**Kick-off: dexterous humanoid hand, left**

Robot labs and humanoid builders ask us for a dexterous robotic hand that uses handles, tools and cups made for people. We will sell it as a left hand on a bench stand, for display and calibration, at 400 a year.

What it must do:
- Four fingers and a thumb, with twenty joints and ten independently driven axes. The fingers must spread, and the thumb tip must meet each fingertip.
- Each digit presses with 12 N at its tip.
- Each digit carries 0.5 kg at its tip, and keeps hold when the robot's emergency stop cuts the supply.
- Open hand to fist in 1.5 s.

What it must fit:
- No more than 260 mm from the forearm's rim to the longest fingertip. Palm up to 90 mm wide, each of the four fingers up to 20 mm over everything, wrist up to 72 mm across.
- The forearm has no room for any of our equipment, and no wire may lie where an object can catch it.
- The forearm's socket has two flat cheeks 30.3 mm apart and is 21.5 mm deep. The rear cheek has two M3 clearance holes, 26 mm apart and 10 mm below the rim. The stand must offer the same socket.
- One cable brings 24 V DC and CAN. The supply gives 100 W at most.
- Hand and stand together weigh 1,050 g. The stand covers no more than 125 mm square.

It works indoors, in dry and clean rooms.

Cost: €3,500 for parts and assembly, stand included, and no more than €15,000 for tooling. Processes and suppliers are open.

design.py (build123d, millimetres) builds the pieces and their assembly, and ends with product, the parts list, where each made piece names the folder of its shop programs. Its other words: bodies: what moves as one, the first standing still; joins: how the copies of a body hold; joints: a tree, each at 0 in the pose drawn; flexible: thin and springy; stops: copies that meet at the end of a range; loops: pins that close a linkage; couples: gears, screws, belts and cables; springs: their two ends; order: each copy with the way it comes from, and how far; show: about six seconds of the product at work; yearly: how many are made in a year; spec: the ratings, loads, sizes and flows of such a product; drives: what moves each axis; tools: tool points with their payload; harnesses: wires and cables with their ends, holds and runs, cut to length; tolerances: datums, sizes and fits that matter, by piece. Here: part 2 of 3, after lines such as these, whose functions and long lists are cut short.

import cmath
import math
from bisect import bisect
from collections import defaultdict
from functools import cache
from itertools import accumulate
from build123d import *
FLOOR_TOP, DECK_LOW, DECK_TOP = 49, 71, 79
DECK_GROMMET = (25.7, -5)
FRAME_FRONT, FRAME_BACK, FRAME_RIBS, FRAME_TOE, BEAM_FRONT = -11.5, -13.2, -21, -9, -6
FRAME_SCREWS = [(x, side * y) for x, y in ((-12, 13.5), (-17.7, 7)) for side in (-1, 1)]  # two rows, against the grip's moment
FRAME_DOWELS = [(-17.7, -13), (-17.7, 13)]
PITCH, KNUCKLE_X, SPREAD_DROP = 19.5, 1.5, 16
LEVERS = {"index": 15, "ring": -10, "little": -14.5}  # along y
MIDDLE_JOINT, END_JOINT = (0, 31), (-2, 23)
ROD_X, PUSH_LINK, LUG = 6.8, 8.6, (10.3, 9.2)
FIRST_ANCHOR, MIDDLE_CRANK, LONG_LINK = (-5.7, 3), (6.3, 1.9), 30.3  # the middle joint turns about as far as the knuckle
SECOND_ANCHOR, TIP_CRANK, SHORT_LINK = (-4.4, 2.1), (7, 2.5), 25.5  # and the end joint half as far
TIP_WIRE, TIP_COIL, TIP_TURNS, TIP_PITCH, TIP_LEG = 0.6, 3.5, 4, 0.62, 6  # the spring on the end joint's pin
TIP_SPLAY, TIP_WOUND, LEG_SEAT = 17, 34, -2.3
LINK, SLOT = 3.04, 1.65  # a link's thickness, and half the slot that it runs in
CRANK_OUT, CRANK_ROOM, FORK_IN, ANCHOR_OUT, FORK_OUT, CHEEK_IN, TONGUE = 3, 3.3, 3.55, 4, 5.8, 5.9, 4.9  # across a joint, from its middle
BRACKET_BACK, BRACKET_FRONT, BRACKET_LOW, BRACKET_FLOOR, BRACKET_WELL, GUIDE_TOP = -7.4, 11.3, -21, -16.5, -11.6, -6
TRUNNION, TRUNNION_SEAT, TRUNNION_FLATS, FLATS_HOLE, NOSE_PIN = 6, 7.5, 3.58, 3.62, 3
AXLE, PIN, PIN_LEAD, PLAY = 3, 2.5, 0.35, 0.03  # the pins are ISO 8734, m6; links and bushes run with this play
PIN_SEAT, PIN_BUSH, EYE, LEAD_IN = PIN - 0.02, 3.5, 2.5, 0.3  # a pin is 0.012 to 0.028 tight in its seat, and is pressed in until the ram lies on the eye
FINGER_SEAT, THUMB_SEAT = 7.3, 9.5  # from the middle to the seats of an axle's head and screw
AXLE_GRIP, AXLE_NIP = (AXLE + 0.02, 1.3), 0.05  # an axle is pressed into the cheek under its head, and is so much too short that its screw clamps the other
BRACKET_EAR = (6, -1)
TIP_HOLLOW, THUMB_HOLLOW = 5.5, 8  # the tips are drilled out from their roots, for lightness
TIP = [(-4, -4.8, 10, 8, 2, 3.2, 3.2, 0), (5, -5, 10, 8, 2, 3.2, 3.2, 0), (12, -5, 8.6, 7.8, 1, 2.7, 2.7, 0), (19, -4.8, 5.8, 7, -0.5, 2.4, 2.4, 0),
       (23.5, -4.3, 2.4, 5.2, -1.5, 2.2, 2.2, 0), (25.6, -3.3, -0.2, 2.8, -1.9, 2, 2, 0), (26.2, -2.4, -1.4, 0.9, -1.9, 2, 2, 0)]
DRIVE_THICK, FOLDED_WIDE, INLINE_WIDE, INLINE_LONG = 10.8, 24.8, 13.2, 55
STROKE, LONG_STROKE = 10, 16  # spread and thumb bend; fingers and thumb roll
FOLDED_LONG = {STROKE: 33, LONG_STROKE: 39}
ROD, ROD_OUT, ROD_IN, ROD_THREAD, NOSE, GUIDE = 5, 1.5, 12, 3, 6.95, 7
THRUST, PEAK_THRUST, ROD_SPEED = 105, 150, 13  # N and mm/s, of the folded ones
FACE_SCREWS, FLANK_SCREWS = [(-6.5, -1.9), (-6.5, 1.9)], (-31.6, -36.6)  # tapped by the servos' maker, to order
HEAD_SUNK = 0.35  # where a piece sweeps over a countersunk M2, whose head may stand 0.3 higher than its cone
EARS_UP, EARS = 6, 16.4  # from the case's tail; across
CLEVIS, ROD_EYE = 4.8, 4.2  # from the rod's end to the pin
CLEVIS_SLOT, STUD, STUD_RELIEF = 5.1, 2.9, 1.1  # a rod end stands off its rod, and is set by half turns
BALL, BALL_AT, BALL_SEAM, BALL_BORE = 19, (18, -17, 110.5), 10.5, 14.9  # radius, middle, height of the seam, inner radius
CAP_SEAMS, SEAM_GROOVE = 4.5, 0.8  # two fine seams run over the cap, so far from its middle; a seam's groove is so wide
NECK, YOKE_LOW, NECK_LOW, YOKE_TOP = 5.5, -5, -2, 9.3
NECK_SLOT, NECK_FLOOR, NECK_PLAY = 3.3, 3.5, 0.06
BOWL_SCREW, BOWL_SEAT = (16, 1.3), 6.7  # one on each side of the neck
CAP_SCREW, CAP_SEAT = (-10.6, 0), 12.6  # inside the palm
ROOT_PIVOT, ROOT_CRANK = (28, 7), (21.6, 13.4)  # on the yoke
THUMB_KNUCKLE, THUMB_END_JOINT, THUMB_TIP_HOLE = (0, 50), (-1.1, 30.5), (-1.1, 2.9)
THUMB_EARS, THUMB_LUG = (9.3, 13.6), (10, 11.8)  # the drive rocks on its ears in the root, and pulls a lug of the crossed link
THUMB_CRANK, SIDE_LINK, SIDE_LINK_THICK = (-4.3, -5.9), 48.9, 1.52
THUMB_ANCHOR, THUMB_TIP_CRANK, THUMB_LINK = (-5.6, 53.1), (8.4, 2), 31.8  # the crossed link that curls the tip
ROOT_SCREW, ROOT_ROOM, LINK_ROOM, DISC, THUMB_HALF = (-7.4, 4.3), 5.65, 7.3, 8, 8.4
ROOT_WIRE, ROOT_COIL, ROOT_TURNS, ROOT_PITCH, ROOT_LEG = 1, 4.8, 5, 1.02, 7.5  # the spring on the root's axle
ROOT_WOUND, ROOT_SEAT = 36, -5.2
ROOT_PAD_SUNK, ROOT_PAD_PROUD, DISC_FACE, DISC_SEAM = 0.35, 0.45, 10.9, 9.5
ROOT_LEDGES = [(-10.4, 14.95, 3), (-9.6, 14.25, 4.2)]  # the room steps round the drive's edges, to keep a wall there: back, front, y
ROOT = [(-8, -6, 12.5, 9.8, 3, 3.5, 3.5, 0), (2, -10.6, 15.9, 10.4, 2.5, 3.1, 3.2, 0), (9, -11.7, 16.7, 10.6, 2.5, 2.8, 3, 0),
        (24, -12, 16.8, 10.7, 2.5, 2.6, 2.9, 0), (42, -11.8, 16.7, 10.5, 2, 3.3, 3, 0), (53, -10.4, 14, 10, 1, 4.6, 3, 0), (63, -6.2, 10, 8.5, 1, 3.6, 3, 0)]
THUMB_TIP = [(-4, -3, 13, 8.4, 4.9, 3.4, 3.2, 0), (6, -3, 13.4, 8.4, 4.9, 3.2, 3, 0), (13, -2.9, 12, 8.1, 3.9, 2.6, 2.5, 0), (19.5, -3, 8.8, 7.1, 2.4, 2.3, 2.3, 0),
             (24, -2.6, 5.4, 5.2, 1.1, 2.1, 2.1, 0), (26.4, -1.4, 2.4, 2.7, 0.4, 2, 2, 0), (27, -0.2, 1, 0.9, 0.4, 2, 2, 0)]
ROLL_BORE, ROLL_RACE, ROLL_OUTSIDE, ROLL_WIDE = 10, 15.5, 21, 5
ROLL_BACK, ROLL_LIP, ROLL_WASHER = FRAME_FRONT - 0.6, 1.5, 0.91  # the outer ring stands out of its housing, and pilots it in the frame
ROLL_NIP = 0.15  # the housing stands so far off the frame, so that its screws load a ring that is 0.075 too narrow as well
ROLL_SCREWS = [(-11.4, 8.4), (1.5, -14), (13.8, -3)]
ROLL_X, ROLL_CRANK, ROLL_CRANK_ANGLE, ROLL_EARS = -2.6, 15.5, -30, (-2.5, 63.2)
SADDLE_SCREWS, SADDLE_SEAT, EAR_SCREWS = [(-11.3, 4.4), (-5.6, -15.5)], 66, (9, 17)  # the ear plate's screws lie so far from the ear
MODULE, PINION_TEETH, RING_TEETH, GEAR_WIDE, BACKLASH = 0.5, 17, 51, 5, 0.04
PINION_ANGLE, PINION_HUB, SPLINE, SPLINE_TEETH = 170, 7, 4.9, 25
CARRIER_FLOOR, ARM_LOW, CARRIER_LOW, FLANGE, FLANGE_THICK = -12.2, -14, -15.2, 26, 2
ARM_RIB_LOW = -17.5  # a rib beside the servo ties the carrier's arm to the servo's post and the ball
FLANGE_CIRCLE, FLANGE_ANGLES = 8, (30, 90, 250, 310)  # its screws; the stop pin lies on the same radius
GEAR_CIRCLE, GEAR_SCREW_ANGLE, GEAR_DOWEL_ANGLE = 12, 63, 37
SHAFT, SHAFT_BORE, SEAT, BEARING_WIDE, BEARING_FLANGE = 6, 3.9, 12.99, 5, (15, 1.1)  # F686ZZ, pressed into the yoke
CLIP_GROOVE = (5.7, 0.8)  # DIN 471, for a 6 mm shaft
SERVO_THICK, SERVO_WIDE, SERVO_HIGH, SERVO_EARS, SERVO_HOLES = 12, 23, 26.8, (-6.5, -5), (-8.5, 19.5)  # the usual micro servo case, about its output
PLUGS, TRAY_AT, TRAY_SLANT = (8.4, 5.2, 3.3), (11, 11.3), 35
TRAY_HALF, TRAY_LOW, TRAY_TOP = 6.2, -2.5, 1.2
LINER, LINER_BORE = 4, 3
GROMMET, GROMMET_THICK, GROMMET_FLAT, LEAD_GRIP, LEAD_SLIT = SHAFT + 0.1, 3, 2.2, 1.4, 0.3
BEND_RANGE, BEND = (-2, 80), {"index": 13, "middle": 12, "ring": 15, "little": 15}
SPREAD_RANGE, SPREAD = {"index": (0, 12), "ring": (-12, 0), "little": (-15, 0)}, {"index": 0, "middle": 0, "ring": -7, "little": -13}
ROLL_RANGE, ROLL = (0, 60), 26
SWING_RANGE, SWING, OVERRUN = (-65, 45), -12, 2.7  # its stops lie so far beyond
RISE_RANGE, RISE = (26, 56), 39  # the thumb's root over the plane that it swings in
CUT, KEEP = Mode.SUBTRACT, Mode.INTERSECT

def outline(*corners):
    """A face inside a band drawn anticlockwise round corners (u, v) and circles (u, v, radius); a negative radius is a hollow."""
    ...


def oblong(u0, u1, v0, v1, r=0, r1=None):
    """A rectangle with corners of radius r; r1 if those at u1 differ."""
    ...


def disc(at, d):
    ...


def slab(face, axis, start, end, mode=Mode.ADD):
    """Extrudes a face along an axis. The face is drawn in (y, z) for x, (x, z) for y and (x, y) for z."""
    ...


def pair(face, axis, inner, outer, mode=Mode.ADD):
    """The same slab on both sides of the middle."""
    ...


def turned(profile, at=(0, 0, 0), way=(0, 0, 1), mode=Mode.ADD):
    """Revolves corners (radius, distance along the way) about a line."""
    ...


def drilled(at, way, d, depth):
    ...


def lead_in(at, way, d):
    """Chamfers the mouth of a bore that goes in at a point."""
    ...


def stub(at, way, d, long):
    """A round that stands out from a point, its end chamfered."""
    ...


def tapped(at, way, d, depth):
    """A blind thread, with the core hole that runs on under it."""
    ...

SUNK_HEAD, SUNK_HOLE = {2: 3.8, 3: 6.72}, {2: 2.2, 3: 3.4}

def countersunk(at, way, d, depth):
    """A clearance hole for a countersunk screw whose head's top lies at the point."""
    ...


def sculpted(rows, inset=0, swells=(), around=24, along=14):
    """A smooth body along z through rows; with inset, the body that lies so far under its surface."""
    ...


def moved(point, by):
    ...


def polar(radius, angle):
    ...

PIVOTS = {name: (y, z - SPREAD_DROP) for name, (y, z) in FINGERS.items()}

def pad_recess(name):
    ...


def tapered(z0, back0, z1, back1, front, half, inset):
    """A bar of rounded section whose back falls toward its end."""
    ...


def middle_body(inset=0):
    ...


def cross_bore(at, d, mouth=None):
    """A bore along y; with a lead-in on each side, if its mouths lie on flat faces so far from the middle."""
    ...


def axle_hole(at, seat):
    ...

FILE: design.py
def make_middle_segment():
    wall = END_JOINT[0] + LEG_SEAT
    with BuildPart() as segment:
        add(middle_body())
        slab(outline((0, 0, 3.6), (1.6, 3.9), (2.2, 6.1), (6, 7.6), (9, 7.6), (9, 16.6), (4, 16.6), (-0.3, 18.2), (*END_JOINT, 2.9), (-9, 22.8), (-9, 0.9), (-3.9, 0.9)), "y", -9, 9, KEEP)
        slab(oblong(-10, 10, -6, 4.2), "y", -CHEEK_IN, CHEEK_IN, CUT)
        slab(outline((*MIDDLE_CRANK, EYE), (5.8, 8), (0.5, 8)), "y", -CRANK_OUT, CRANK_OUT)
        pair(outline((-10, 22.8), (-6, 22.6), (*END_JOINT, 3.7), (2, 17.3), (10, 17.3), (10, 30), (-10, 30)), "y", TONGUE, 9, CUT)
        slab(outline((-10, -2), (10, -2), (10, 30), (wall, 30), (wall, 15.5), (-5.8, 15.5), (-5.8, 11), (-10, 11)), "y", -SLOT, SLOT, CUT)
        pad_recess("middle")
        axle_hole((0, 0), FINGER_SEAT)
        cross_bore(END_JOINT, PIN_BUSH, TONGUE)
        cross_bore(MIDDLE_CRANK, PIN_SEAT, CRANK_OUT)
    return segment.part


TIP_RISE = TIP_PITCH * (TIP_TURNS + TIP_SPLAY / 360)
LEG_HOLE = 1.6


def make_fingertip():
    with BuildPart() as tip:
        add(sculpted(TIP))
        slab(outline((0, 0, 3.3), (*TIP_CRANK, EYE), (12, 6), (12, 30), (-8, 30), (-8, 0.4), (-3.6, 0.4)), "y", -9, 9, KEEP)
        slab(oblong(-10, 4.8, -6, 3.3), "y", -TONGUE - 0.1, TONGUE + 0.1, CUT)
        slab(oblong(3, 12, -6, 5.2), "y", -SLOT, SLOT, CUT)
        slab(disc((LEG_SEAT + LEG_HOLE / 2, TIP_RISE / 2), LEG_HOLE), "z", 0, TIP_LEG + 1, CUT)  # for the spring's leg
        slab(disc((2.5, 0), TIP_HOLLOW), "z", -3, 17, CUT)
        pad_recess("tip")
        cross_bore((0, 0), PIN_SEAT)
        cross_bore(TIP_CRANK, PIN_SEAT)
    return tip.part


def torsion_spring(wire, coil, rise, splay, leg):
    """A close coil about z, with two straight legs."""
    r = wire / 2
    with BuildPart() as spring:
        turned([(coil / 2 - r, -r), (coil / 2 + r, -r), (coil / 2 + r, rise + r), (coil / 2 - r, rise + r)])
        for at, z, way in ((0, 0, -90), (splay, rise, splay + 90)):
            turned([(0, 0), (r - 0.01, 0), (r - 0.01, leg), (0, leg)], (*polar(coil / 2, at), z), (*polar(1, way), 0))
    return spring.part


def make_tip_spring():
    """It straightens the end joint with 12 to 26 N mm, and so takes up the links' play, which counts most in the open finger; it is no return spring."""
    return torsion_spring(TIP_WIRE, TIP_COIL, TIP_RISE, TIP_SPLAY, TIP_LEG)


def link(length, bows=(), thick=LINK, eye=2.2):
    """A flat link along x with an eye at each end; bows: points of its waist, which bend it round the axles."""
    spine = [(0, 0, eye), *[(u, v, 1.4) for u, v in bows], (length, 0, eye)]
    with BuildPart() as bar:
        for a, b in zip(spine, spine[1:]):
            slab(outline(a, b), "z", 0, thick)
        for u in (0, length):
            slab(disc((u, 0), PIN + PLAY), "z", 0, thick, CUT)
    return bar.part


def driven_link(length, lug, shape):
    """A link that a drive rocks about its first eye, by a pin in a lug which reaches round the axle."""
    with BuildPart() as plate:
        slab(shape, "z", 0, LINK)
        for at, d in (((0, 0), PIN + PLAY), ((length, 0), PIN + PLAY), (lug, PIN_SEAT)):
            slab(disc(at, d), "z", 0, LINK, CUT)
            lead_in((*at, LINK), (0, 0, -1), d)
    return plate.part


def make_long_link():
    return driven_link(LONG_LINK, LUG, outline((0, 0, 2.2), (3, -4.9, -3), (9, -0.5, 2.6), (22, -5.6, -4), (LONG_LINK, 0, 2.2), (15.5, 5.1, -3), (*LUG, 2.3), (5.7, 3, -1.8)))


def make_thumb_link():
    return driven_link(THUMB_LINK, THUMB_LUG, outline((0, 0, 2.2), (THUMB_LINK, 0, 2.2), (17.5, 7, -4), (*THUMB_LUG, 2.3), (3.5, 5.3, -2.6)))


FORK_FLOOR, FORK_SHOULDER = PUSH_LINK - 2.9, PUSH_LINK - 4.7


def make_push_link():
    """Its tongue stands in the clevis, and its fork takes the long link's lug."""
    with BuildPart() as fork:
        slab(outline((0, 0, 2.3), (1.6, FORK_SHOULDER), (0, PUSH_LINK, 2.3), (-1.6, FORK_SHOULDER)), "y", -CRANK_OUT, CRANK_OUT)
        pair(oblong(-4, 4, -4, FORK_SHOULDER), "y", LINK / 2, 4, CUT)
        slab(oblong(-4, 4, FORK_FLOOR, 12), "y", -SLOT, SLOT, CUT)
        cross_bore((0, 0), PIN_SEAT, LINK / 2)
        cross_bore((0, PUSH_LINK), PIN + PLAY)
    return fork.part


def make_short_link():
    return link(SHORT_LINK, [(4.6, -3.3), (SHORT_LINK - 5, 0)])


def make_side_link():
    return link(SIDE_LINK, [(13, -1.8), (SIDE_LINK - 5, 0)], SIDE_LINK_THICK, 2.1)


def rod_end_profile(d, high):
    return [(0, -STUD), (1.2, -STUD), (1.5, 0.3 - STUD), (1.5, 0), (1.15, 0), (1.15, STUD_RELIEF), (d / 2, STUD_RELIEF), (d / 2, high - 0.5), (d / 2 - 0.5, high), (0, high)]


CLEVIS_PROFILE, ROD_EYE_PROFILE = rod_end_profile(NOSE, CLEVIS + 2.4), rod_end_profile(ROD, ROD_EYE + EYE)


def make_clevis():
    with BuildPart() as clevis:
        turned(CLEVIS_PROFILE)
        slab(oblong(-4, 4, CLEVIS_PROFILE[-1][1] - CLEVIS_SLOT, 10), "y", -SLOT, SLOT, CUT)
        cross_bore((0, CLEVIS), PIN + PLAY)
    return clevis.part


def make_spread_eye():
    with BuildPart() as eye:
        turned(ROD_EYE_PROFILE)
        pair(oblong(-4, 4, 0, 10), "y", LINK / 2, 4, CUT)
        cross_bore((0, ROD_EYE), PIN_SEAT)
    return eye.part


def axle_profile(seat):
    (tight, long), r, end = AXLE_GRIP, (AXLE - PLAY) / 2, 2 * seat - AXLE_NIP
    return [(0, -0.9), (2, -0.9), (2.3, -0.6), (2.3, 0), (tight / 2, 0), (tight / 2, long), (r, long + 0.1), (r, end - 0.2), (r - 0.2, end), (0, end)]


def axle(seat):
    with BuildPart() as pin:
        turned(axle_profile(seat))
        tapped((0, 0, 2 * seat - AXLE_NIP), (0, 0, -1), 2, 4.8)
    return pin.part


PLAIN_PINS = {"Ear stud": (PIN, FORK_OUT - FORK_IN), "Crank pin": (PIN, 2 * LINK_ROOM - 0.1)}  # across, long


def plain_pin_profile(name):
    d, long = PLAIN_PINS[name]
    return [(0, 0), (d / 2 - 0.1, 0), (d / 2, 0.1), (d / 2, long - 0.1), (d / 2 - 0.1, long), (0, long)]


def plain_pin(name):
    with BuildPart() as pin:
        turned(plain_pin_profile(name))
    return pin.part


def make_ear_stud():
    """One in each of a bracket's ears, flush: the clevis runs between them where it leaves its guide."""
    return plain_pin("Ear stud")


def make_crank_pin():
    """It reaches from wall to wall of the thumb's root, and so through the whole of both side links."""
    return plain_pin("Crank pin")


def make_finger_axle():
    return axle(FINGER_SEAT)


def make_thumb_axle():
    return axle(THUMB_SEAT)


BUSHES = {"axle": (AXLE + 0.01, 4.02, 2.2), "pin": (PIN + PLAY, PIN_BUSH + 0.02, 3.1), "trunnion": (TRUNNION + 0.02, TRUNNION_SEAT + 0.04, 5),
          "pinion": (PINION_HUB + 0.02, 8.53, CARRIER_FLOOR - CARRIER_LOW)}  # bore, outside, length; they close by 0.01 in their seats, the larger two by 0.02


def bush_profile(kind):
    bore, outside, long = BUSHES[kind]
    return [(bore / 2, 0), (outside / 2, 0), (outside / 2, long - 0.3), (outside / 2 - 0.12, long), (bore / 2, long)]


def bush(kind):
    with BuildPart() as sleeve:
        turned(bush_profile(kind))
    return sleeve.part


def make_axle_bush():
    return bush("axle")


def make_pin_bush():
    return bush("pin")


def make_trunnion_bush():
    return bush("trunnion")


def make_pinion_bush():
    return bush("pinion")


# ---------------------------------------------------------------- thumb base

PINION_AT = polar(MODULE * (RING_TEETH - PINION_TEETH) / 2, PINION_ANGLE)
STOP_PIN, ROLL_PIN = polar(FLANGE_CIRCLE, PINION_ANGLE + 180), polar(ROLL_CRANK, ROLL_CRANK_ANGLE)
FLANGE_SCREWS = [polar(FLANGE_CIRCLE, angle) for angle in FLANGE_ANGLES]
GEAR_SCREWS, GEAR_DOWELS = ([polar(GEAR_CIRCLE, side * angle) for side in (-1, 1)] for angle in (GEAR_SCREW_ANGLE, GEAR_DOWEL_ANGLE))
SERVO_SCREWS = [moved(PINION_AT, (0, y)) for y in SERVO_HOLES]
FLANGE_TOP, GEAR_LOW, SERVO_TOP, DRUM = CARRIER_FLOOR + FLANGE_THICK, YOKE_LOW - GEAR_WIDE, CARRIER_LOW - 0.1, 2 * BALL_BORE - 0.1
SHAFT_SHOULDER, SHAFT_GROOVE = YOKE_LOW + 0.1, YOKE_TOP + BEARING_FLANGE[1]


def make_roll_housing():
    """A cup that clamps the roll bearing's outer ring to the frame."""
    foot, lip = FRAME_FRONT + ROLL_NIP, ROLL_BACK + ROLL_WIDE
    with BuildPart() as housing:
        for at in ROLL_SCREWS:
            slab(outline((0, 0, 12.3), (*at, 2.6)), "x", foot, lip + 0.8)
        slab(disc((0, 0), 23.6), "x", lip, lip + ROLL_LIP)
        slab(disc((0, 0), ROLL_OUTSIDE), "x", foot, lip, CUT)
        lead_in((foot, 0, 0), (1, 0, 0), ROLL_OUTSIDE)
        slab(disc((0, 0), ROLL_RACE + 2.5), "x", lip, 0, CUT)
        for at in ROLL_SCREWS:
            slab(disc(at, 2.5), "x", FRAME_FRONT, 0, CUT)
    return housing.part


def make_roll_washer():
    with BuildPart() as washer:
        with BuildSketch():
            Circle(6.5)
            Circle(1.35, mode=CUT)
        extrude(amount=ROLL_WASHER)
    return washer.part


SADDLE_IN = DRIVE_THICK / 2 + 0.1  # from the roll drive's middle to each of its two bearings


def make_drive_saddle():
    """It hangs under the deck, and takes the roll drive's rear ear and the plate for its front one."""
    (y, z), rear, front = ROLL_EARS, ROLL_X - SADDLE_IN, ROLL_X + SADDLE_IN
    with BuildPart() as saddle:
        slab(outline((-12.5, 5.5, 2), (-12.5, -11, 2), (-6.5, -20.5, 2), (front, -22.5), (front, -8.7), (rear + 3.3, -5.4, -3.3), (rear, 7.5)), "z", z - 3.5, DECK_LOW)
        slab(oblong(-16, 0, y + 3.7, 10), "z", z - 4, SADDLE_SEAT, CUT)
        slab(disc(SADDLE_SCREWS[1], 6), "z", z - 4, SADDLE_SEAT, CUT)
        for at in SADDLE_SCREWS:
            slab(disc(at, 3.2), "z", z, DECK_LOW, CUT)
        drilled((rear, y, z), (-1, 0, 0), 4, 4)
        lead_in((rear, y, z), (-1, 0, 0), 4)
        for off in EAR_SCREWS:
            tapped((front, y - off, z), (-1, 0, 0), 3, 5.8)
    return saddle.part


def make_ear_plate():
    with BuildPart() as plate:
        slab(outline((0, 0, 3), (EAR_SCREWS[1], 0, 3)), "z", 0, LINK)
        slab(disc((0, 0), AXLE), "z", 0, LINK, CUT)
        for off in EAR_SCREWS:
            slab(disc((off, 0), 3.2), "z", 0, LINK, CUT)
    return plate.part


STUB_SHOULDER, STUB = ROLL_BACK + ROLL_WIDE - BALL_AT[0], ROLL_WIDE - 0.1


def make_thumb_carrier():
    """The bottom of the ball, on an arm that reaches round it from the roll bearing."""
    (x, y), crank = PINION_AT, ROLL_X - BALL_AT[0]
    web = crank + NOSE / 2 + 0.5  # clear of the roll drive's clevis
    back, front, post = x - SERVO_THICK / 2 - 0.2, x + SERVO_THICK / 2 + 0.2, SERVO_TOP + SERVO_EARS[1]
    near, far = y - SERVO_THICK / 2 - 0.2, y - SERVO_THICK / 2 + SERVO_WIDE + 0.2
    with BuildPart() as carrier:
        slab(outline((0, 0, 7), (-9, -7, 2), (-9, ARM_LOW + 2, 2), (-3.5, ARM_LOW), (7, -8)), "x", STUB_SHOULDER + ROLL_LIP + 0.3, -8)
        slab(outline((0, 0), (-8, ARM_LOW), (-4.5, CARRIER_LOW), (4.5, CARRIER_LOW), (8, ARM_LOW), (11, ARM_LOW), (11, -8)), "x", web, -8)
        slab(outline((-9, -7, 2), (-8, ARM_RIB_LOW + 3, 3), (near, ARM_RIB_LOW), (near, -7)), "x", back, -8)
        slab(outline((0, 0, 6), (8.2, -7.2, -2), (*ROLL_PIN, EYE), (10.9, -4.2, 3)), "x", crank - LINK / 2, crank + LINK / 2)
        slab(disc((0, 0), ROLL_RACE - 2), "x", STUB_SHOULDER, STUB_SHOULDER + 2)
        stub((STUB_SHOULDER, 0, 0), (-1, 0, 0), ROLL_BORE, STUB)
        with BuildPart(mode=Mode.PRIVATE) as hollow:
            Sphere(BALL + 0.3)
            slab(disc((0, 0), 50), "z", -30, CARRIER_FLOOR, CUT)
        add(hollow.part, mode=CUT)
        slab(disc((0, 0), 2 * BALL + 0.6), "z", 0, 10, CUT)
        with BuildPart(mode=Mode.PRIVATE) as dome:
            Sphere(BALL)
            slab(disc((0, 0), 50), "z", CARRIER_FLOOR, 30, CUT)
        add(dome.part)
        slab(oblong(web, -6, -9, 11), "z", ARM_LOW, CARRIER_FLOOR)
        for half, low in ((front - x, CARRIER_LOW), (4, post)):  # the swing servo's bridge, and the posts for its ears
            slab(outline((*SERVO_SCREWS[0], 2.3), (x + half, near), (x + half, far), (*SERVO_SCREWS[1], 2.3), (x - half, far), (x - half, near)), "z", low, CARRIER_FLOOR)
        slab(outline((back, near), (front - 1.6, near + 1.6, 1.6), (front, far), (back, far)), "z", -30, CARRIER_LOW, CUT)
        for at in SERVO_SCREWS:
            tapped((*at, post), (0, 0, 1), 2, 4.2)
        for at in FLANGE_SCREWS:
            slab(disc(at, 2), "z", -BALL, CARRIER_FLOOR, CUT)
        for at, d, low in ((PINION_AT, round(BUSHES["pinion"][1], 1), CARRIER_LOW), ((0, 0), SHAFT, -30)):
            slab(disc(at, d), "z", low, CARRIER_FLOOR, CUT)
            lead_in((*at, CARRIER_FLOOR), (0, 0, -1), d)
        slab(disc(ROLL_PIN, PIN_SEAT), "x", crank - LINK, crank + LINK, CUT)
        lead_in((crank - LINK / 2, *ROLL_PIN), (1, 0, 0), PIN_SEAT)
        tapped((STUB_SHOULDER - STUB, 0, 0), (1, 0, 0), 2.5, 6)
    return carrier.part


# From the top: over the circlip's groove and the journal to the shoulder, the flange and the spigot
SWING_SHAFT = [(SHAFT / 2 - LEAD_IN, SHAFT_GROOVE + 1.6), (SHAFT / 2 - 0.005, SHAFT_GROOVE + 1.3), (SHAFT / 2 - 0.005, SHAFT_SHOULDER), (3.6, SHAFT_SHOULDER), (3.6, FLANGE_TOP),
               (FLANGE / 2, FLANGE_TOP), (FLANGE / 2, CARRIER_FLOOR), (SHAFT / 2 - 0.005, CARRIER_FLOOR), (SHAFT / 2 - 0.005, CARRIER_FLOOR - 2.2), (SHAFT / 2 - LEAD_IN, CARRIER_FLOOR - 2.5)]
LINER_ENDS = (SWING_SHAFT[-1][1] - 0.3, SWING_SHAFT[0][1] + 0.3)


def make_swing_shaft():
    (_, top), (_, low), r = SWING_SHAFT[0], SWING_SHAFT[-1], SHAFT_BORE / 2
    root, wide = CLIP_GROOVE
    with BuildPart() as shaft:
        turned([*SWING_SHAFT, (r + LEAD_IN, low), (r, low + LEAD_IN), (r, top - LEAD_IN), (r + LEAD_IN, top)])
        turned([(root / 2, SHAFT_GROOVE), (SHAFT, SHAFT_GROOVE), (SHAFT, SHAFT_GROOVE + wide), (root / 2, SHAFT_GROOVE + wide)], mode=CUT)
        slab(disc(PINION_AT, PINION_HUB + 0.4), "z", CARRIER_FLOOR, FLANGE_TOP, CUT)
        slab(disc(STOP_PIN, PIN_SEAT), "z", CARRIER_FLOOR, FLANGE_TOP, CUT)
        for at in FLANGE_SCREWS:
            countersunk((*at, FLANGE_TOP - HEAD_SUNK), (0, 0, -1), 2, FLANGE_THICK)
    return shaft.part


def make_shaft_liner():
    """It stands out of the swing shaft at both ends, so that the thumb's lead twists on PTFE only."""
    with BuildPart() as liner:
        slab(disc((0, 0), LINER), "z", *LINER_ENDS)
        slab(disc((0, 0), LINER_BORE), "z", *LINER_ENDS, CUT)
    return liner.part


def make_lead_grommet():
    """The wires go in through its slit, which shuts when it is pushed into its hole."""
    with BuildPart() as grommet:
        with BuildSketch():
            Circle(GROMMET / 2)
            with Locations((-GROMMET_FLAT, 0)):
                Rectangle(GROMMET, GROMMET, align=(Align.MAX, Align.CENTER), mode=CUT)
            Circle(LEAD_GRIP / 2, mode=CUT)
            Rectangle(GROMMET, LEAD_SLIT, align=(Align.MIN, Align.CENTER), mode=CUT)
        extrude(amount=GROMMET_THICK)
    return grommet.part


def make_plug_seat():
    """A tray for the thumb's pair of PicoBlade 3 plugs, along x; each end wall grips a lead."""
    with BuildPart() as tray:
        slab(oblong(-TRAY_HALF, TRAY_HALF, -NECK_SLOT, NECK_SLOT, 1), "z", TRAY_LOW, TRAY_TOP)
        slab(oblong(-PLUGS[0] / 2, PLUGS[0] / 2, -PLUGS[1] / 2, PLUGS[1] / 2), "z", -PLUGS[2] / 2, TRAY_TOP, CUT)
        slab(disc((0, 0), LEAD_GRIP), "x", -TRAY_HALF, TRAY_HALF, CUT)
        slab(oblong(-LEAD_SLIT, LEAD_SLIT, 0, TRAY_TOP), "x", -TRAY_HALF, TRAY_HALF, CUT)
    return tray.part


def tooth(count, angle, radii, thicker):
    """Points at these radii on the two involute flanks of a tooth that points at an angle; 20 degree pressure angle."""
    pressure = math.radians(20)

    def half(r):
        roll = math.acos(min(MODULE * count / 2 * math.cos(pressure) / r, 1))
        return math.degrees((math.pi / 2 + thicker / MODULE) / count + math.tan(pressure) - pressure - math.tan(roll) + roll)

    return [polar(r, angle - half(r)) for r in radii], [polar(r, angle + half(r)) for r in radii[::-1]]


def toothed(flanks):
    """The face inside a row of flanks."""
    curves = [Edge.make_spline([Vector(at) for at in flank]) for flank in flanks if len(flank) > 1]
    return Face(Wire(curves + [Edge.make_line(a[-1], b[0]) for a, b in zip(flanks, flanks[1:] + flanks[:1])]))


def spline_corners():
    """The servo's output: 25 teeth, 4.9 across."""
    return [polar(SPLINE / 2 - 0.25 * (k % 2), 180 * k / SPLINE_TEETH) for k in range(2 * SPLINE_TEETH)]


PINION_TOP, PINION_TIP, RING_TIP, RING_CHORD = YOKE_LOW - 0.2, MODULE * (PINION_TEETH / 2 + 1), MODULE * (RING_TEETH / 2 - 0.8), 0.6


def make_swing_pinion():
    radii = [PINION_TIP - MODULE * down for down in (2.25, 1.9, 1.5, 1, 0.5, 0)]
    with BuildPart() as pinion:
        slab(toothed([flank for k in range(PINION_TEETH) for flank in tooth(PINION_TEETH, 360 * k / PINION_TEETH, radii, -BACKLASH)]), "z", GEAR_LOW, PINION_TOP)
        stub((0, 0, GEAR_LOW), (0, 0, -1), PINION_HUB - PLAY, GEAR_LOW - CARRIER_LOW)
        slab(outline(*spline_corners()), "z", CARRIER_LOW, 0, CUT)
    return pinion.part


def ring_gaps():
    """The flanks of the ring gear, whose teeth go round its rear half."""
    radii = [RING_TIP + MODULE * out for out in (0, 0.4, 0.8, 1.4, 2.05)]
    return [flank for k in range(-12, 13) for flank in tooth(RING_TEETH, 180 + 360 * k / RING_TEETH, radii, 0)]


def make_ring_gear(teeth=True):
    """Its solid front half is screwed to the yoke, and has the slot whose ends stop the swing."""
    sweep = SWING_RANGE[1] - SWING_RANGE[0] + 2 * (OVERRUN - 0.7)  # less the play of the pin
    with BuildPart() as ring:
        with BuildSketch(Plane.XY.offset(GEAR_LOW)):
            Circle(RING_TIP)
            with Locations((RING_CHORD, 0)):
                Rectangle(DRUM, DRUM, align=(Align.MIN, Align.CENTER), mode=CUT)
            Circle(4)
            SlotArc(Edge.make_three_point_arc(*[polar(FLANGE_CIRCLE, side * sweep / 2) for side in (-1, 0, 1)]), PIN + 0.2)
        openings = extrude(amount=GEAR_WIDE, mode=Mode.PRIVATE)
        slab(disc((0, 0), DRUM), "z", GEAR_LOW, YOKE_LOW)
        add(openings, mode=CUT)
        if teeth:
            slab(toothed(ring_gaps()), "z", GEAR_LOW, YOKE_LOW, CUT)
        for at in GEAR_SCREWS:
            slab(disc(at, 2.5), "z", GEAR_LOW, YOKE_LOW, CUT)
        for at in GEAR_DOWELS:
            slab(disc(at, PIN_SEAT), "z", GEAR_LOW, YOKE_LOW, CUT)
            lead_in((*at, YOKE_LOW), (0, 0, -1), PIN_SEAT)
    return ring.part

def make_thumb_yoke():
    recess = SHAFT_SHOULDER + BEARING_FLANGE[1]
    x, z = moved(TRAY_AT, polar(TRAY_LOW, 90 - TRAY_SLANT))
    ramp_foot = (x + (z - NECK_FLOOR) / math.tan(math.radians(TRAY_SLANT)), NECK_FLOOR)
    with BuildPart() as yoke:
        slab(outline((6, NECK_LOW), (19, NECK_LOW), (*ROOT_PIVOT, 3.6), (*ROOT_CRANK, EYE), (11.2, 13.7), (10, 12.5), (10, YOKE_TOP), (6, YOKE_TOP)), "y", -NECK, NECK)
        slab(disc((0, 0), DRUM), "z", YOKE_LOW, NECK_LOW)
        slab(outline((0, 0, 8.7), (*CAP_SCREW, 2.4)), "z", NECK_LOW, YOKE_TOP)
        slab(outline(ramp_foot, (40, NECK_FLOOR), (40, 20), moved(ramp_foot, polar(28, 180 - TRAY_SLANT))), "y", -NECK_SLOT, NECK_SLOT, CUT)  # for the plugs and the spring
        slab(disc((0, 0), SEAT), "z", YOKE_LOW, YOKE_TOP, CUT)
        slab(disc((0, 0), BEARING_FLANGE[0] + 0.5), "z", YOKE_LOW, recess, CUT)
        lead_in((0, 0, recess), (0, 0, 1), SEAT)
        lead_in((0, 0, YOKE_TOP), (0, 0, -1), SEAT)
        cross_bore(ROOT_PIVOT, 4, NECK)
        cross_bore(ROOT_CRANK, PIN + 0.02, NECK)
        for side in (-1, 1):
            tapped((BOWL_SCREW[0], side * NECK, BOWL_SCREW[1]), (0, -side, 0), 1.6, 3.6)
        for spots, d in ((GEAR_SCREWS, 2.7), (GEAR_DOWELS, PIN + 0.01)):
            for at in spots:
                slab(disc(at, d), "z", YOKE_LOW, NECK_LOW, CUT)
        tapped((*CAP_SCREW, YOKE_TOP), (0, 0, -1), 2, 5.4)
    return yoke.part


def make_ball_bowl():
    """A closed band, so that the ball shows no opening at any swing."""
    with BuildPart() as bowl:
        Sphere(BALL, rotation=(0, 0, 180))
        slab(disc((0, 0), 50), "z", CARRIER_FLOOR + 0.2, BALL_SEAM, KEEP)
        slab(disc((0, 0), 2 * BALL_BORE), "z", GEAR_LOW, 30, CUT)
        slab(disc((0, 0), FLANGE + 0.6), "z", -30, 0, CUT)
        slab(oblong(0, 30, -NECK - NECK_PLAY, NECK + NECK_PLAY), "z", NECK_LOW - 0.2, 30, CUT)
        slab(oblong(0, 30, -NECK - 2.2, NECK + 2.2), "z", 6.6, 30, CUT)
        cross_bore(BOWL_SCREW, 1.7)
        pair(disc(BOWL_SCREW, 3.2), "y", BOWL_SEAT, 20, CUT)
    return bowl.part


CAP_SEAM_RADIUS = math.sqrt((BALL + SEAM_GROOVE / 2 - 0.12) ** 2 - CAP_SEAMS ** 2)


def make_ball_cap():
    with BuildPart() as cap:
        Sphere(BALL, rotation=(0, 0, 180))
        with Locations(*[facing((0, side * CAP_SEAMS, 0), Y) * Rot(0, 0, 180) for side in (-1, 1)]):
            Torus(CAP_SEAM_RADIUS, SEAM_GROOVE / 2, mode=CUT)
        slab(disc((0, 0), 50), "z", -30, BALL_SEAM + 0.4, CUT)
        slab(disc((0, 0), DRUM), "z", YOKE_TOP, BALL_SEAM + 0.4)  # its spigot
        slab(oblong(8.6, 30, -NECK - 0.15, NECK + 0.15, 1.6), "z", 0, 30, CUT)
        slab(disc((0, 0), BEARING_FLANGE[0] + 0.6), "z", 0, 16.2, CUT)
        slab(disc((0, 0), 12.4), "z", 0, 16.9, CUT)  # the lead turns over in here
        slab(oblong(0, 12, -NECK_SLOT - 0.1, NECK_SLOT + 0.1), "z", 0, 15.6, CUT)
        slab(disc(CAP_SCREW, 2.2), "z", 0, 30, CUT)
        slab(disc(CAP_SCREW, 4.1), "z", CAP_SEAT, 30, CUT)
    return cap.part


# ---------------------------------------------------------------- thumb

PIN_DOOR, BACK_HOLE = (9, -1), (-12.5, 2.5, 32)


def root_half(side):
    """One half of the housing that is the thumb's root segment; the half at +y takes the screw heads."""
    with BuildPart() as half:
        add(sculpted(ROOT))
        pad_recess("thumb root")
        slab(outline((1, -2, 4.6), (9.6, -3.2, 3), (20, 7), (20, 44.4), (8.3, 45.7, -1.3), (7.4, 47.2), (-4.7, 54.8), (-4.7, 61), (-20, 61), (-20, 4)), "y", -14, 14, KEEP)
        slab(disc(THUMB_KNUCKLE, 2 * (DISC + SEAM_GROOVE)), "y", side * DISC_SEAM, side * DISC_FACE, CUT)
        stub((THUMB_KNUCKLE[0], side * ROOT_ROOM, THUMB_KNUCKLE[1]), (0, side, 0), 2 * DISC, DISC_FACE - ROOT_ROOM)
        with BuildPart(mode=Mode.PRIVATE) as room:
            slab(outline((-6, -12), (20, -12), (20, 3.6), (13.4, 3.6), (13.4, 6), (13.9, 8.3, 1.2), (15.4, 66), (-5.6, 66), (-5.6, 58), (*THUMB_ANCHOR, -2.4), (-8.2, 49.2, 1.5), (-9.7, 44),
                         (-9.6, 41.6, 1.2), (-9.2, 8, 1.2), (ROOT_SEAT, 6.8), (ROOT_SEAT, 1)), "y", -ROOT_ROOM, ROOT_ROOM)
            for back, front, y in ROOT_LEDGES:
                pair(oblong(-20, back, 6, 50), "y", y, 9, CUT)
                pair(oblong(front, 20, 6, 50), "y", y, 9, CUT)
        add(room.part, mode=CUT)
        slab(outline((*THUMB_ANCHOR, 2.5), (-7, 49), (0, 49), (0, 60), (-5, 60)), "y", 0, side * SLOT, CUT)
        slab(outline((8.7, -3.1, 2.6), (9, 2, 2.6), (*THUMB_EARS, -3.1), (-4.4, 44.2, 2.4), (-7, 48, 2.4), (3.2, 8.6, 2)), "y", 0, side * LINK_ROOM, CUT)
        slab(oblong(-30, 30, -20, 80), "y", 0, -side * 20, CUT)
        slab(disc(THUMB_EARS, 4), "y", 0, side * 12, CUT)
        for at in ((0, 0), THUMB_KNUCKLE):
            axle_hole(at, THUMB_SEAT)
        slab(disc(THUMB_ANCHOR, PIN + 0.01 if side > 0 else PIN_SEAT), "y", 0, side * 4.7, CUT)
        drilled((-5, side * DISC_FACE, THUMB_KNUCKLE[1]), (0, -side, 0), 1.2, 0.8)
        slab(disc(ROOT_SCREW, 1.7 if side > 0 else 1.6), "y", 0, side * 12, CUT)
        if side > 0:
            slab(disc(ROOT_SCREW, 3.2), "y", 4, 12, CUT)
            drilled(BACK_HOLE, (1, 0, 0), 2, 4)
        else:  # the crank pin goes in here, once the finished thumb stands on its yoke
            slab(disc(PIN_DOOR, 3), "y", -12, 0, CUT)
    return half.part


def make_thumb_root_outer():
    return root_half(1)


def make_thumb_root_inner():
    return root_half(-1)


def leg_lean(seat):
    """The angle at which a leg of the root's spring runs onto a face that lies so far from the axle."""
    r = ROOT_COIL / 2
    return math.degrees(math.asin((seat - ROOT_WIRE / 2) / math.hypot(ROOT_LEG, r)) - math.atan2(r, ROOT_LEG))


YOKE_LEAN = leg_lean(ROOT_PIVOT[1] - NECK_FLOOR)
ROOT_SPLAY = RISE - leg_lean(-ROOT_SEAT) - YOKE_LEAN
ROOT_RISE = ROOT_PITCH * (ROOT_TURNS + ROOT_SPLAY / 360)


def make_thumb_spring():
    """It opens the thumb against its drive with 50 to 115 N mm, more than the thumb's weight gives, so that all nine pins of the linkage bear on one side."""
    return torsion_spring(ROOT_WIRE, ROOT_COIL, ROOT_RISE, ROOT_SPLAY, ROOT_LEG)


def thumb_middle_body(inset=0):
    return tapered(-2, -4.4, 40, -3.6, 12.2, THUMB_HALF, inset)


def make_thumb_middle():
    with BuildPart() as segment:
        add(thumb_middle_body())
        slab(outline((-8, 1), (0, 1), (4, 3), (8, 8.8), (14, 9.6), (14, 23.4), (6.2, 25.9, -2.4), (*THUMB_END_JOINT, 2.8), (-8, 24)), "y", -10, 10, KEEP)
        pair(outline((0, 0, DISC + 0.4), (-12, 0, DISC + 0.4)), "y", NECK, 10, CUT)
        slab(outline((0, 0, 3.6), (3.5, 7), (-3.4, 7), (-3.6, 0), (*THUMB_CRANK, 2.4)), "y", -NECK, NECK)
        slab(outline((-6.3, -1, 2.7), (-5.7, 3, 2.7), (-5, 7.4), (-10, 7.4)), "y", -NECK, NECK, CUT)  # the way of the crossed link's anchor
        slab(oblong(4.1, 16, 0, 9.8), "y", -NOSE / 2 - 0.2, NOSE / 2 + 0.2, CUT)
        pair(outline((-10, 26.9), (-3, 26.9), (5.4, 22.8), (16, 22.8), (16, 40), (-10, 40)), "y", TONGUE, 10, CUT)
        slab(outline((-10, -3.6), (16, -3.6), (16, 40), (-10, 40), (-10, 30.5), (-2.4, 30.5), (-2.4, 17), (-10, 17)), "y", -SLOT, SLOT, CUT)
        pad_recess("thumb middle")
        cross_bore((0, 0), 4, NECK)
        cross_bore(THUMB_END_JOINT, PIN_BUSH, TONGUE)
        cross_bore(THUMB_CRANK, PIN_SEAT, NECK)
    return segment.part


def make_thumb_tip():
    with BuildPart() as tip:
        add(sculpted(THUMB_TIP))
        slab(outline((0, 0, 2.8), (*THUMB_TIP_CRANK, 2.6), (14.5, 5.4), (14.5, 32), (-5.6, 32), (-5.6, 4)), "y", -10, 10, KEEP)
        slab(oblong(-6, 18, -6, 5.3), "y", -TONGUE - 0.1, TONGUE + 0.1, CUT)
        slab(disc((4, 0), THUMB_HOLLOW), "z", 0, 17, CUT)
        pad_recess("thumb tip")
        cross_bore((0, 0), PIN_SEAT)
        cross_bore(THUMB_TIP_CRANK, PIN_SEAT)
        cross_bore(THUMB_TIP_HOLE, 1.2)
    return tip.part


# ---------------------------------------------------------------- bought parts

def drive_case(section, long, stroke):
    """A linear drive's case, its front at z = 0 and its rod along z."""
    slab(section, "z", -long, 0)
    slab(disc((0, 0), NOSE), "z", 0, 1)
    slab(disc((0, 0), ROD + 0.06), "z", ROD_OUT - ROD_IN - stroke, 1, CUT)


def folded_case(stroke):
    drive_case(oblong(DRIVE_THICK / 2 - FOLDED_WIDE, DRIVE_THICK / 2, -DRIVE_THICK / 2, DRIVE_THICK / 2, 4), FOLDED_LONG[stroke], stroke)


def make_finger_drive():
    with BuildPart() as case:
        folded_case(LONG_STROKE)
        for at in FACE_SCREWS:
            slab(disc(at, 1.6), "z", -4.2, 0, CUT)
    return case.part


def make_ear_drive(stroke):
    with BuildPart() as case:
        folded_case(stroke)
        for side in (-1, 1):
            stub((0, 0, EARS_UP - FOLDED_LONG[stroke]), (0, side, 0), AXLE - PLAY, EARS / 2)
    return case.part


def make_spread_drive():
    with BuildPart() as case:
        drive_case(oblong(-DRIVE_THICK / 2, DRIVE_THICK / 2, -INLINE_WIDE / 2, INLINE_WIDE / 2, 3), INLINE_LONG, STROKE)
        for z in FLANK_SCREWS:
            drilled((DRIVE_THICK / 2, 0, z), (-1, 0, 0), 2, 3)
    return case.part


def make_drive_rod(stroke):
    tail = -ROD_IN - stroke
    with BuildPart() as rod:
        turned([(0, tail), (ROD / 2, tail), (ROD / 2, 0), (1.5, 0), (1.5, -ROD_THREAD), (1.25, -ROD_THREAD), (1.25, -ROD_THREAD - 2), (0, -ROD_THREAD - 2)])
    return rod.part


def make_swing_servo():
    half = SERVO_THICK / 2
    with BuildPart() as case:
        slab(oblong(-half, half, -half, SERVO_WIDE - half, 1.5), "z", -SERVO_HIGH, 0)
        fillet(case.edges().group_by(Axis.Z)[0], 1)
        slab(oblong(-4, 4, SERVO_HOLES[0] - 2.2, SERVO_HOLES[1] + 2.2, 2.5), "z", *SERVO_EARS)
        for y in SERVO_HOLES:
            slab(disc((0, y), 2.3), "z", *SERVO_EARS, CUT)
        slab(disc((0, 0), 5), "z", -6, 0, CUT)
    return case.part


def make_swing_servo_output():
    with BuildPart() as output:
        slab(disc((0, 0), 5 - PLAY), "z", -6, 0)
        slab(outline(*spline_corners()), "z", 0, 3.4)
    return output.part


def race(bore, outside, wide, flange=None):
    """One ring of a bearing, from z = 0 down."""
    with BuildPart() as ring:
        slab(disc((0, 0), outside), "z", -wide, 0)
        if flange:
            slab(disc((0, 0), flange[0]), "z", -flange[1], 0)
        slab(disc((0, 0), bore), "z", -wide, 0, CUT)
    return ring.part


def make_bearing_outer():
    return race(9.54, round(SEAT), BEARING_WIDE, BEARING_FLANGE)


def make_bearing_inner():
    return race(SHAFT, 9.46, BEARING_WIDE)


def make_roll_bearing_outer():
    return race(ROLL_RACE + 0.02, ROLL_OUTSIDE, ROLL_WIDE)


def make_roll_bearing_inner():
    return race(ROLL_BORE, ROLL_RACE - 0.02, ROLL_WIDE)


def make_circlip():
    with BuildPart() as ring:
        with BuildSketch():
            with Locations((0, 0.25)):
                Circle(3.9)
            with Locations((-1.95, -3.4), (1.95, -3.4)):
                RectangleRounded(2.4, 3.2, 0.8)
            Circle(2.85, mode=CUT)
            Rectangle(1.5, 8, align=(Align.CENTER, Align.MAX), mode=CUT)
            with Locations((-1.95, -3.9), (1.95, -3.9)):
                Circle(0.6, mode=CUT)
        extrude(amount=0.7)
    return ring.part


def make_pin(long):
    with BuildPart() as pin:
        with Locations((0, 0, PIN_LEAD)):
            Cylinder(PIN / 2, long - PIN_LEAD, align=(Align.CENTER, Align.CENTER, Align.MIN))
        fillet(pin.edges().sort_by(Axis.Z)[-1], 0.08 * PIN)  # the end that is struck
        Cone(PIN / 2 - PIN_LEAD * math.tan(math.radians(15)), PIN / 2, PIN_LEAD, align=(Align.CENTER, Align.CENTER, Align.MIN))
    return pin.part


def make_washer():
    with BuildPart() as washer:
        turned([(1.1, 0), (2.5, 0), (2.5, 0.3), (1.1, 0.3)])
    return washer.part


def make_standoff(d, flats, long, stud):
    with BuildPart() as post:
        with BuildSketch():
            RegularPolygon(flats / 2, 6, major_radius=False)
        extrude(amount=long)
        slab(disc((0, 0), d), "z", -stud, 0)
        slab(disc((0, 0), d), "z", long - 2.5 * d, long, CUT)
    return post.part


def make_screw(head, d, long):
    """A "cap", "pan", "sunk" or "set" screw."""
    r = d / 2
    cap = {1.6: 1.5, 2: 1.9, 2.5: 2.25, 3: 2.75}[d]
    sunk = SUNK_HEAD.get(d, 0) / 2
    top = {"cap": [(r, 0), (cap, 0), (cap, 0.9 * d), (cap - 0.1 * d, d), (0, d)], "pan": [(r, 0), (d, 0), (d, 0.36 * d), (0.85 * d, 0.6 * d), (0.6 * d, 0.8 * d), (0, 0.8 * d)],
           "sunk": [(r, r - sunk), (sunk, 0), (0, 0)], "set": [(r, 0), (0, 0)]}[head]
    with BuildPart() as screw:
        turned([(0, -long), (0.76 * r, -long), (r, 0.24 * r - long), *top])
        with BuildSketch(Plane.XY.offset(top[-1][1])):
            if head == "pan" or (head == "sunk" and d == 2):
                Rectangle(d, d / 4)
                Rectangle(d / 4, d)
            else:
                RegularPolygon({1.6: 0.75, 2: 0.75, 2.5: 1, 3: 1.25}[d] * {"cap": 1, "sunk": 0.8, "set": 0.6}[head], 6, major_radius=False)
        extrude(amount=-0.4 * d, mode=CUT)
    return screw.part


# ---------------------------------------------------------------- where each copy stands, and how it gets there

places, bodies = defaultdict(list), defaultdict(list, palm=[])
joins, joints, loops, couples, springs, drives, tools, loads = ([] for _ in range(8))
frames = {"palm": Location()}
X, Y, Z = Vector(1, 0, 0), Vector(0, 1, 0), Vector(0, 0, 1)


def put(piece, body, place=Location(), joined=None, by="press"):
    """Notes a copy of a piece on a body, placed in that body's own frame, and gives its name."""
    places[piece].append(frames[body] * place)
    name = f"{piece}-{len(places[piece])}"
    bodies[body].append(name)
    if joined:
        joins.append([name, joined, by])
    return name


def spot(body, *at):
    return list((frames[body] * Pos(*at)).position)


def heading(body, way):
    return list((frames[body] * Pos(way)).position - frames[body].position)


def facing(at, way):
    return Plane(at, z_dir=way).location


def step(copies, body, way, travel=25):
    return {"put": [copies] if isinstance(copies, str) else copies, "from": heading(body, Vector(way).normalized()), "travel": travel}


def detour(copies, body, *moves):
    return {"put": [copies] if isinstance(copies, str) else copies, "path": [heading(body, Vector(move)) for move in moves]}


def joint(name, kind, on, moves, axis, limits=None, now=0):
    joints.append({"name": name, "type": kind, "on": on, "moves": moves, "at": spot(moves), "axis": heading(moves, axis)})
    if limits:
        joints[-1]["range"] = [end - now for end in limits]


def loop(body, other, at):
    loops.append({"between": [body, other], "at": spot(other, at[0], 0, at[1]), "axis": heading(other, Y)})


def touch(copy, body, at):
    tools.append({"on": copy, "at": spot(body, at[0], 0, at[1]), "payload_kg": 0.5})
    loads.append({"on": copy, "at": tools[-1]["at"], "newtons": 12, "way": heading(body, -X)})


def flat(point, angle=0):
    """A point (x, z) of a digit's plane as a complex number, turned toward the gripping side."""
    return complex(point[1], point[0]) * cmath.rect(1, math.radians(angle))


def bearing_of(line):
    return math.degrees(cmath.phase(line))


def at_pin(point, angle=0):
    return Pos(point.imag, 0, point.real) * Rot(0, angle, 0)


def rocker(anchor, pivot, crank, long, side):
    """The angle to which a link of that length, hung on the anchor, turns a crank about the pivot."""
    reach, arm = anchor - pivot, flat(crank)
    swing = math.degrees(math.acos((abs(reach) ** 2 + abs(arm) ** 2 - long ** 2) / (2 * abs(reach) * abs(arm))))
    return (bearing_of(reach) + side * swing - bearing_of(arm) + 180) % 360 - 180


def hung_link(piece, name, on, start, end, across=0, thick=LINK, face=1):
    """A link as a body of its own, hinged at its start."""
    frames[name] = frames[on] * at_pin(start, bearing_of(end - start))
    joint(name, "hinge", on, name, Y)
    return put(piece, name, Plane((0, across - face * thick / 2, 0), x_dir=Z, z_dir=face * Y).location)


def pinned(long, body, at, into, side=1):
    return step(put(f"Pin 2.5x{long}", body, facing((at[0], -side * long / 2, at[1]), side * Y), into), body, side * Y, 20)


def crank_pin(body, at, into=None):
    return step(put("Crank pin", body, facing((at[0], -PLAIN_PINS["Crank pin"][1] / 2, at[1]), Y), into), body, Y)


def rod_with_end(rod, end, body, place):
    ram = put(rod, body, place)
    return ram, put(end, body, place, ram, "glue")  # threadlocker holds it as set


def linear_drive(name, by, arm):
    """A folded linear drive, with what it gives at its joint through a mean arm."""
    drives.append({"joint": name, "by": by, "rated": round(THRUST * arm / 1000, 2), "peak": round(PEAK_THRUST * arm / 1000, 2), "speed": round(math.degrees(ROD_SPEED / arm))})


def lug_pin(start, end, lug):
    """Where a driven link's lug stands, when its eyes lie at two points."""
    return start + (end - start) / abs(end - start) * complex(*lug)


def bushed(piece, body, at, half, into):
    return [step(put(piece, body, facing((at[0], side * half, at[1]), -side * Y), into), body, side * Y, 10) for side in (-1, 1)]


def axled(piece, body, at, seat, side, into):
    """An axle pressed in from one side, and its screw from the other."""
    return [step(put(piece, body, facing((at[0], -side * seat, at[1]), side * Y), into), body, -side * Y),
            step(put("Pan screw M2x4", body, facing((at[0], side * seat, at[1]), side * Y)), body, side * Y, 10)]


def finger(name):
    """One finger with its bracket and its bending drive, which spreads with it; gives the two groups and the drive's case."""
    base, first, middle, tip, rod, fork, plate = (f"{name} {part}" for part in ("bracket", "first", "middle", "tip", "rod", "push link", "long link"))
    bend = BEND[name]
    curl = rocker(flat(FIRST_ANCHOR, -bend), flat(MIDDLE_JOINT), MIDDLE_CRANK, LONG_LINK, -1)
    hook = rocker(flat(SECOND_ANCHOR, -curl), flat(END_JOINT), TIP_CRANK, SHORT_LINK, -1)
    crank = flat(MIDDLE_JOINT, bend) + flat(MIDDLE_CRANK, bend + curl)
    lug = lug_pin(flat(FIRST_ANCHOR), crank, LUG)
    slider = flat((ROD_X, lug.real - math.sqrt(PUSH_LINK ** 2 - (lug.imag - ROD_X) ** 2)))
    frames[base] = Pos(KNUCKLE_X, *PIVOTS[name]) * Rot(SPREAD[name], 0, 0) * Pos(0, 0, SPREAD_DROP)
    frames[first] = frames[base] * Rot(0, bend, 0)
    frames[middle] = frames[first] * at_pin(flat(MIDDLE_JOINT), curl)
    frames[tip] = frames[middle] * at_pin(flat(END_JOINT), hook)
    frames[rod] = frames[base] * at_pin(slider)
    frames[fork] = frames[base] * at_pin(slider, bearing_of(lug - slider))
    if name in LEVERS:
        joints.append({"name": f"{name} spread", "type": "hinge", "on": "palm", "moves": base, "at": [0, *PIVOTS[name]], "axis": list(X), "range": [end - SPREAD[name] for end in SPREAD_RANGE[name]]})
    joint(f"{name} knuckle", "hinge", base, first, Y, BEND_RANGE, bend)
    joint(f"{name} middle joint", "hinge", first, middle, Y)
    joint(f"{name} end joint", "hinge", middle, tip, Y)
    joint(rod, "slide", base, rod, Z)
    joint(fork, "hinge", rod, fork, Y)

    bracket, segment, second, end = put("Knuckle bracket", base), put("First segment", first), put("Middle segment", middle), put("Fingertip", tip)
    case = put("Finger drive", base, Pos(ROD_X, 0, BRACKET_LOW))
    ram, clevis = rod_with_end("Finger drive rod", "Clevis", rod, Pos(0, 0, -CLEVIS))
    anchor = moved(SECOND_ANCHOR, MIDDLE_JOINT)
    push, long = put("Push link", fork), hung_link("Long link", plate, base, flat(FIRST_ANCHOR), crank)
    short = hung_link("Short link", f"{name} short link", first, flat(anchor), flat(MIDDLE_JOINT) + flat(END_JOINT, curl) + flat(TIP_CRANK, curl + hook))
    loop(fork, plate, LUG[::-1])
    loop(plate, middle, MIDDLE_CRANK)
    loop(f"{name} short link", tip, TIP_CRANK)
    spring = put("Tip spring", middle, at_pin(flat(END_JOINT), (hook - TIP_SPLAY) / 2) * Plane((0, -TIP_RISE / 2, 0), x_dir=-X, z_dir=Y).location)
    leg = LEG_SEAT + TIP_WIRE / 2
    springs.append({"copy": spring, "from": [middle, spot(middle, END_JOINT[0] + leg, -TIP_RISE / 2, END_JOINT[1] - TIP_LEG)], "to": [tip, spot(tip, leg, TIP_RISE / 2, TIP_LEG)]})
    linear_drive(f"{name} knuckle", [case, ram], 10.6)
    touch(end, tip, (6, 18))

    return [{"group": fork, "steps": [{"put": [clevis]}, step(push, rod, Z), pinned(6, fork, (0, 0), push)]}, {"group": name, "steps": [
        {"put": [second]}, *bushed("Pin bush", middle, END_JOINT, TONGUE, second),
        step(spring, middle, X), step(short, middle, X), step(end, tip, Z), pinned(14, tip, (0, 0), end), pinned(14, tip, TIP_CRANK, end),
        {"group": first, "steps": [{"put": [segment]}, *bushed("Axle bush", first, MIDDLE_JOINT, FORK_OUT, segment), detour(long, first, (-1.2, 0, -5), (-15, 0, -30))]},
        step(f"@{first}", first, -Z), *axled("Finger axle", middle, (0, 0), FINGER_SEAT, -1, second), pinned(6, middle, MIDDLE_CRANK, second), pinned(10, first, anchor, segment),
        {"group": base, "steps": [{"put": [bracket]}, *bushed("Axle bush", base, (0, 0), FORK_OUT, bracket), *bushed("Ear stud", base, BRACKET_EAR, FORK_OUT, bracket),
                                  step([case, ram], base, -Z, 35), step([put("Cap screw M1.6x8", base, Pos(ROD_X + x, y, BRACKET_FLOOR)) for x, y in FACE_SCREWS], base, Z, 35), step(f"@{fork}", base, Z)]},
        step(f"@{base}", first, -Z), *axled("Finger axle", first, (0, 0), FINGER_SEAT, -1, segment), pinned(8, base, FIRST_ANCHOR, bracket), pinned(6, plate, LUG[::-1], long),
        step(put("First pad", first, joined=segment, by="glue"), first, X, 10), step(put("Middle pad", middle, joined=second, by="glue"), middle, X, 10),
        step(put("Tip pad", tip, joined=end, by="glue"), tip, (1, 0, 0.5), 12)]}], case


# The frame on its deck
deck, frame = put("Wrist deck", "palm"), put("Palm frame", "palm")
order = [{"put": [frame]}, step([put("Trunnion bush", "palm", facing((BEAM_FRONT, *at), -X), frame) for at in PIVOTS.values()], "palm", X),
         {"group": "deck", "steps": [{"put": [deck]}, step([put("Pin 2.5x8", "palm", Pos(*at, DECK_TOP - 4.5), deck) for at in FRAME_DOWELS], "palm", Z)]},
         step("@deck", "palm", -Z), step([put("Cap screw M3x10", "palm", facing((*at, DECK_TOP - 4.5), -Z)) for at in FRAME_SCREWS], "palm", -Z)]

# The thumb's ball with its two servos, built on the bench and screwed to the frame from behind
frames["thumb carrier"] = Pos(BALL_AT) * Rot(ROLL, 0, 0)
frames["thumb yoke"] = frames["thumb carrier"] * Rot(0, 0, SWING)
frames["swing pinion"] = frames["thumb carrier"] * Pos(*PINION_AT) * Rot(0, 0, PINION_ANGLE + (SWING + 180 - PINION_ANGLE) * RING_TEETH / PINION_TEETH)
roll_ears, roll_pin = Vector(ROLL_X, *ROLL_EARS), Vector(spot("thumb carrier", ROLL_X - BALL_AT[0], *ROLL_PIN))
frames["roll drive"] = Plane(roll_ears, x_dir=X.cross(roll_pin - roll_ears), z_dir=roll_pin - roll_ears).location
frames["roll rod"] = frames["roll drive"] * Pos(0, 0, (roll_pin - roll_ears).length)
joint("thumb roll", "hinge", "palm", "thumb carrier", X, ROLL_RANGE, ROLL)
joint("thumb swing", "hinge", "thumb carrier", "thumb yoke", Z, SWING_RANGE, SWING)
joint("swing pinion", "hinge", "thumb carrier", "swing pinion", Z)
joint("roll drive", "hinge", "palm", "roll drive", Y)
joint("roll rod", "slide", "roll drive", "roll rod", Z)
loop("thumb carrier", "roll rod", (0, 0))
housing, saddle = put("Roll housing", "palm", Pos(0, *BALL_AT[1:])), put("Drive saddle", "palm")
carrier, swing_shaft = put("Thumb carrier", "thumb carrier"), put("Swing shaft", "thumb carrier")
yoke, ring_gear, pinion = put("Thumb yoke", "thumb yoke"), put("Ring gear", "thumb yoke"), put("Swing pinion", "swing pinion")
roll_drive = put("Roll drive", "roll drive", Pos(0, 0, FOLDED_LONG[LONG_STROKE] - EARS_UP))
ram, clevis = rod_with_end("Roll drive rod", "Clevis", "roll rod", Pos(0, 0, -CLEVIS))
swing_servo = [put("Swing servo", "thumb carrier", Pos(*PINION_AT, SERVO_TOP)), put("Swing servo output", "swing pinion", Pos(0, 0, SERVO_TOP))]
linear_drive("thumb roll", [roll_drive, ram], 14.8)  # 15.5 of stroke for 60 degrees
drives.append({"joint": "thumb swing", "by": swing_servo, "rated": 0.72, "peak": 2, "speed": 120})  # 0.25 and 0.7 N m through 3:1 at 96%; it gives way to a knock
couples.append({"follows": "swing pinion", "drive": "thumb swing", "ratio": RING_TEETH / PINION_TEETH, "between": [pinion, ring_gear]})
stop_pin = put("Pin 2.5x6", "thumb carrier", Pos(*STOP_PIN, CARRIER_FLOOR), swing_shaft)
stops = [{"joint": "thumb swing", "at": end + side * OVERRUN - SWING, "between": [ring_gear, stop_pin]} for end, side in zip(SWING_RANGE, (-1, 1))]
roll_seat, behind = facing((STUB_SHOULDER, 0, 0), X), STUB_SHOULDER - ROLL_WIDE
tray, carrier_grommet = Pos(TRAY_AT[0], 0, TRAY_AT[1]) * Rot(0, TRAY_SLANT, 0), SERVO_TOP - GROMMET_THICK
plug_seat = put("Plug seat", "thumb yoke", tray, yoke, "glue")
grommets = [put("Lead grommet", "thumb carrier", Pos(0, 0, carrier_grommet), carrier), put("Lead grommet", "palm", Pos(*DECK_GROMMET, DECK_TOP - GROMMET_THICK), deck)]
swing_seats = {1: facing((0, 0, SHAFT_GROOVE), Z), -1: facing((0, 0, SHAFT_SHOULDER), -Z)}
order += [{"group": "roll drive", "steps": [{"put": [roll_drive, ram]}, step(clevis, "roll rod", Z)]},
          {"group": "swing shaft", "steps": [{"put": [swing_shaft]}, step(stop_pin, "thumb carrier", Z), step(put("Shaft liner", "thumb carrier", joined=swing_shaft), "thumb carrier", Z, 30)]},
          {"group": "ring gear", "steps": [{"put": [ring_gear]}, step([put("Pin 2.5x8", "thumb yoke", Pos(*at, GEAR_LOW + 0.5), ring_gear) for at in GEAR_DOWELS], "thumb yoke", Z)]},
          {"group": "yoke", "steps": [
              {"put": [yoke]}, *bushed("Axle bush", "thumb yoke", ROOT_PIVOT, NECK, yoke),
              *[step([put("Bearing outer ring", "thumb yoke", seat, yoke), put("Bearing inner ring", "thumb carrier", seat)], "thumb yoke", side * Z) for side, seat in swing_seats.items()],
              step("@ring gear", "thumb yoke", -Z), step([put("Cap screw M2.5x6", "thumb yoke", Pos(*at, NECK_LOW)) for at in GEAR_SCREWS], "thumb yoke", Z),
              step(put("Ball bowl", "thumb yoke"), "thumb yoke", -Z, 30),
              *[step(put("Cap screw M1.6x4", "thumb yoke", facing((BOWL_SCREW[0], side * BOWL_SEAT, BOWL_SCREW[1]), side * Y)), "thumb yoke", side * Y, 12) for side in (-1, 1)]]},
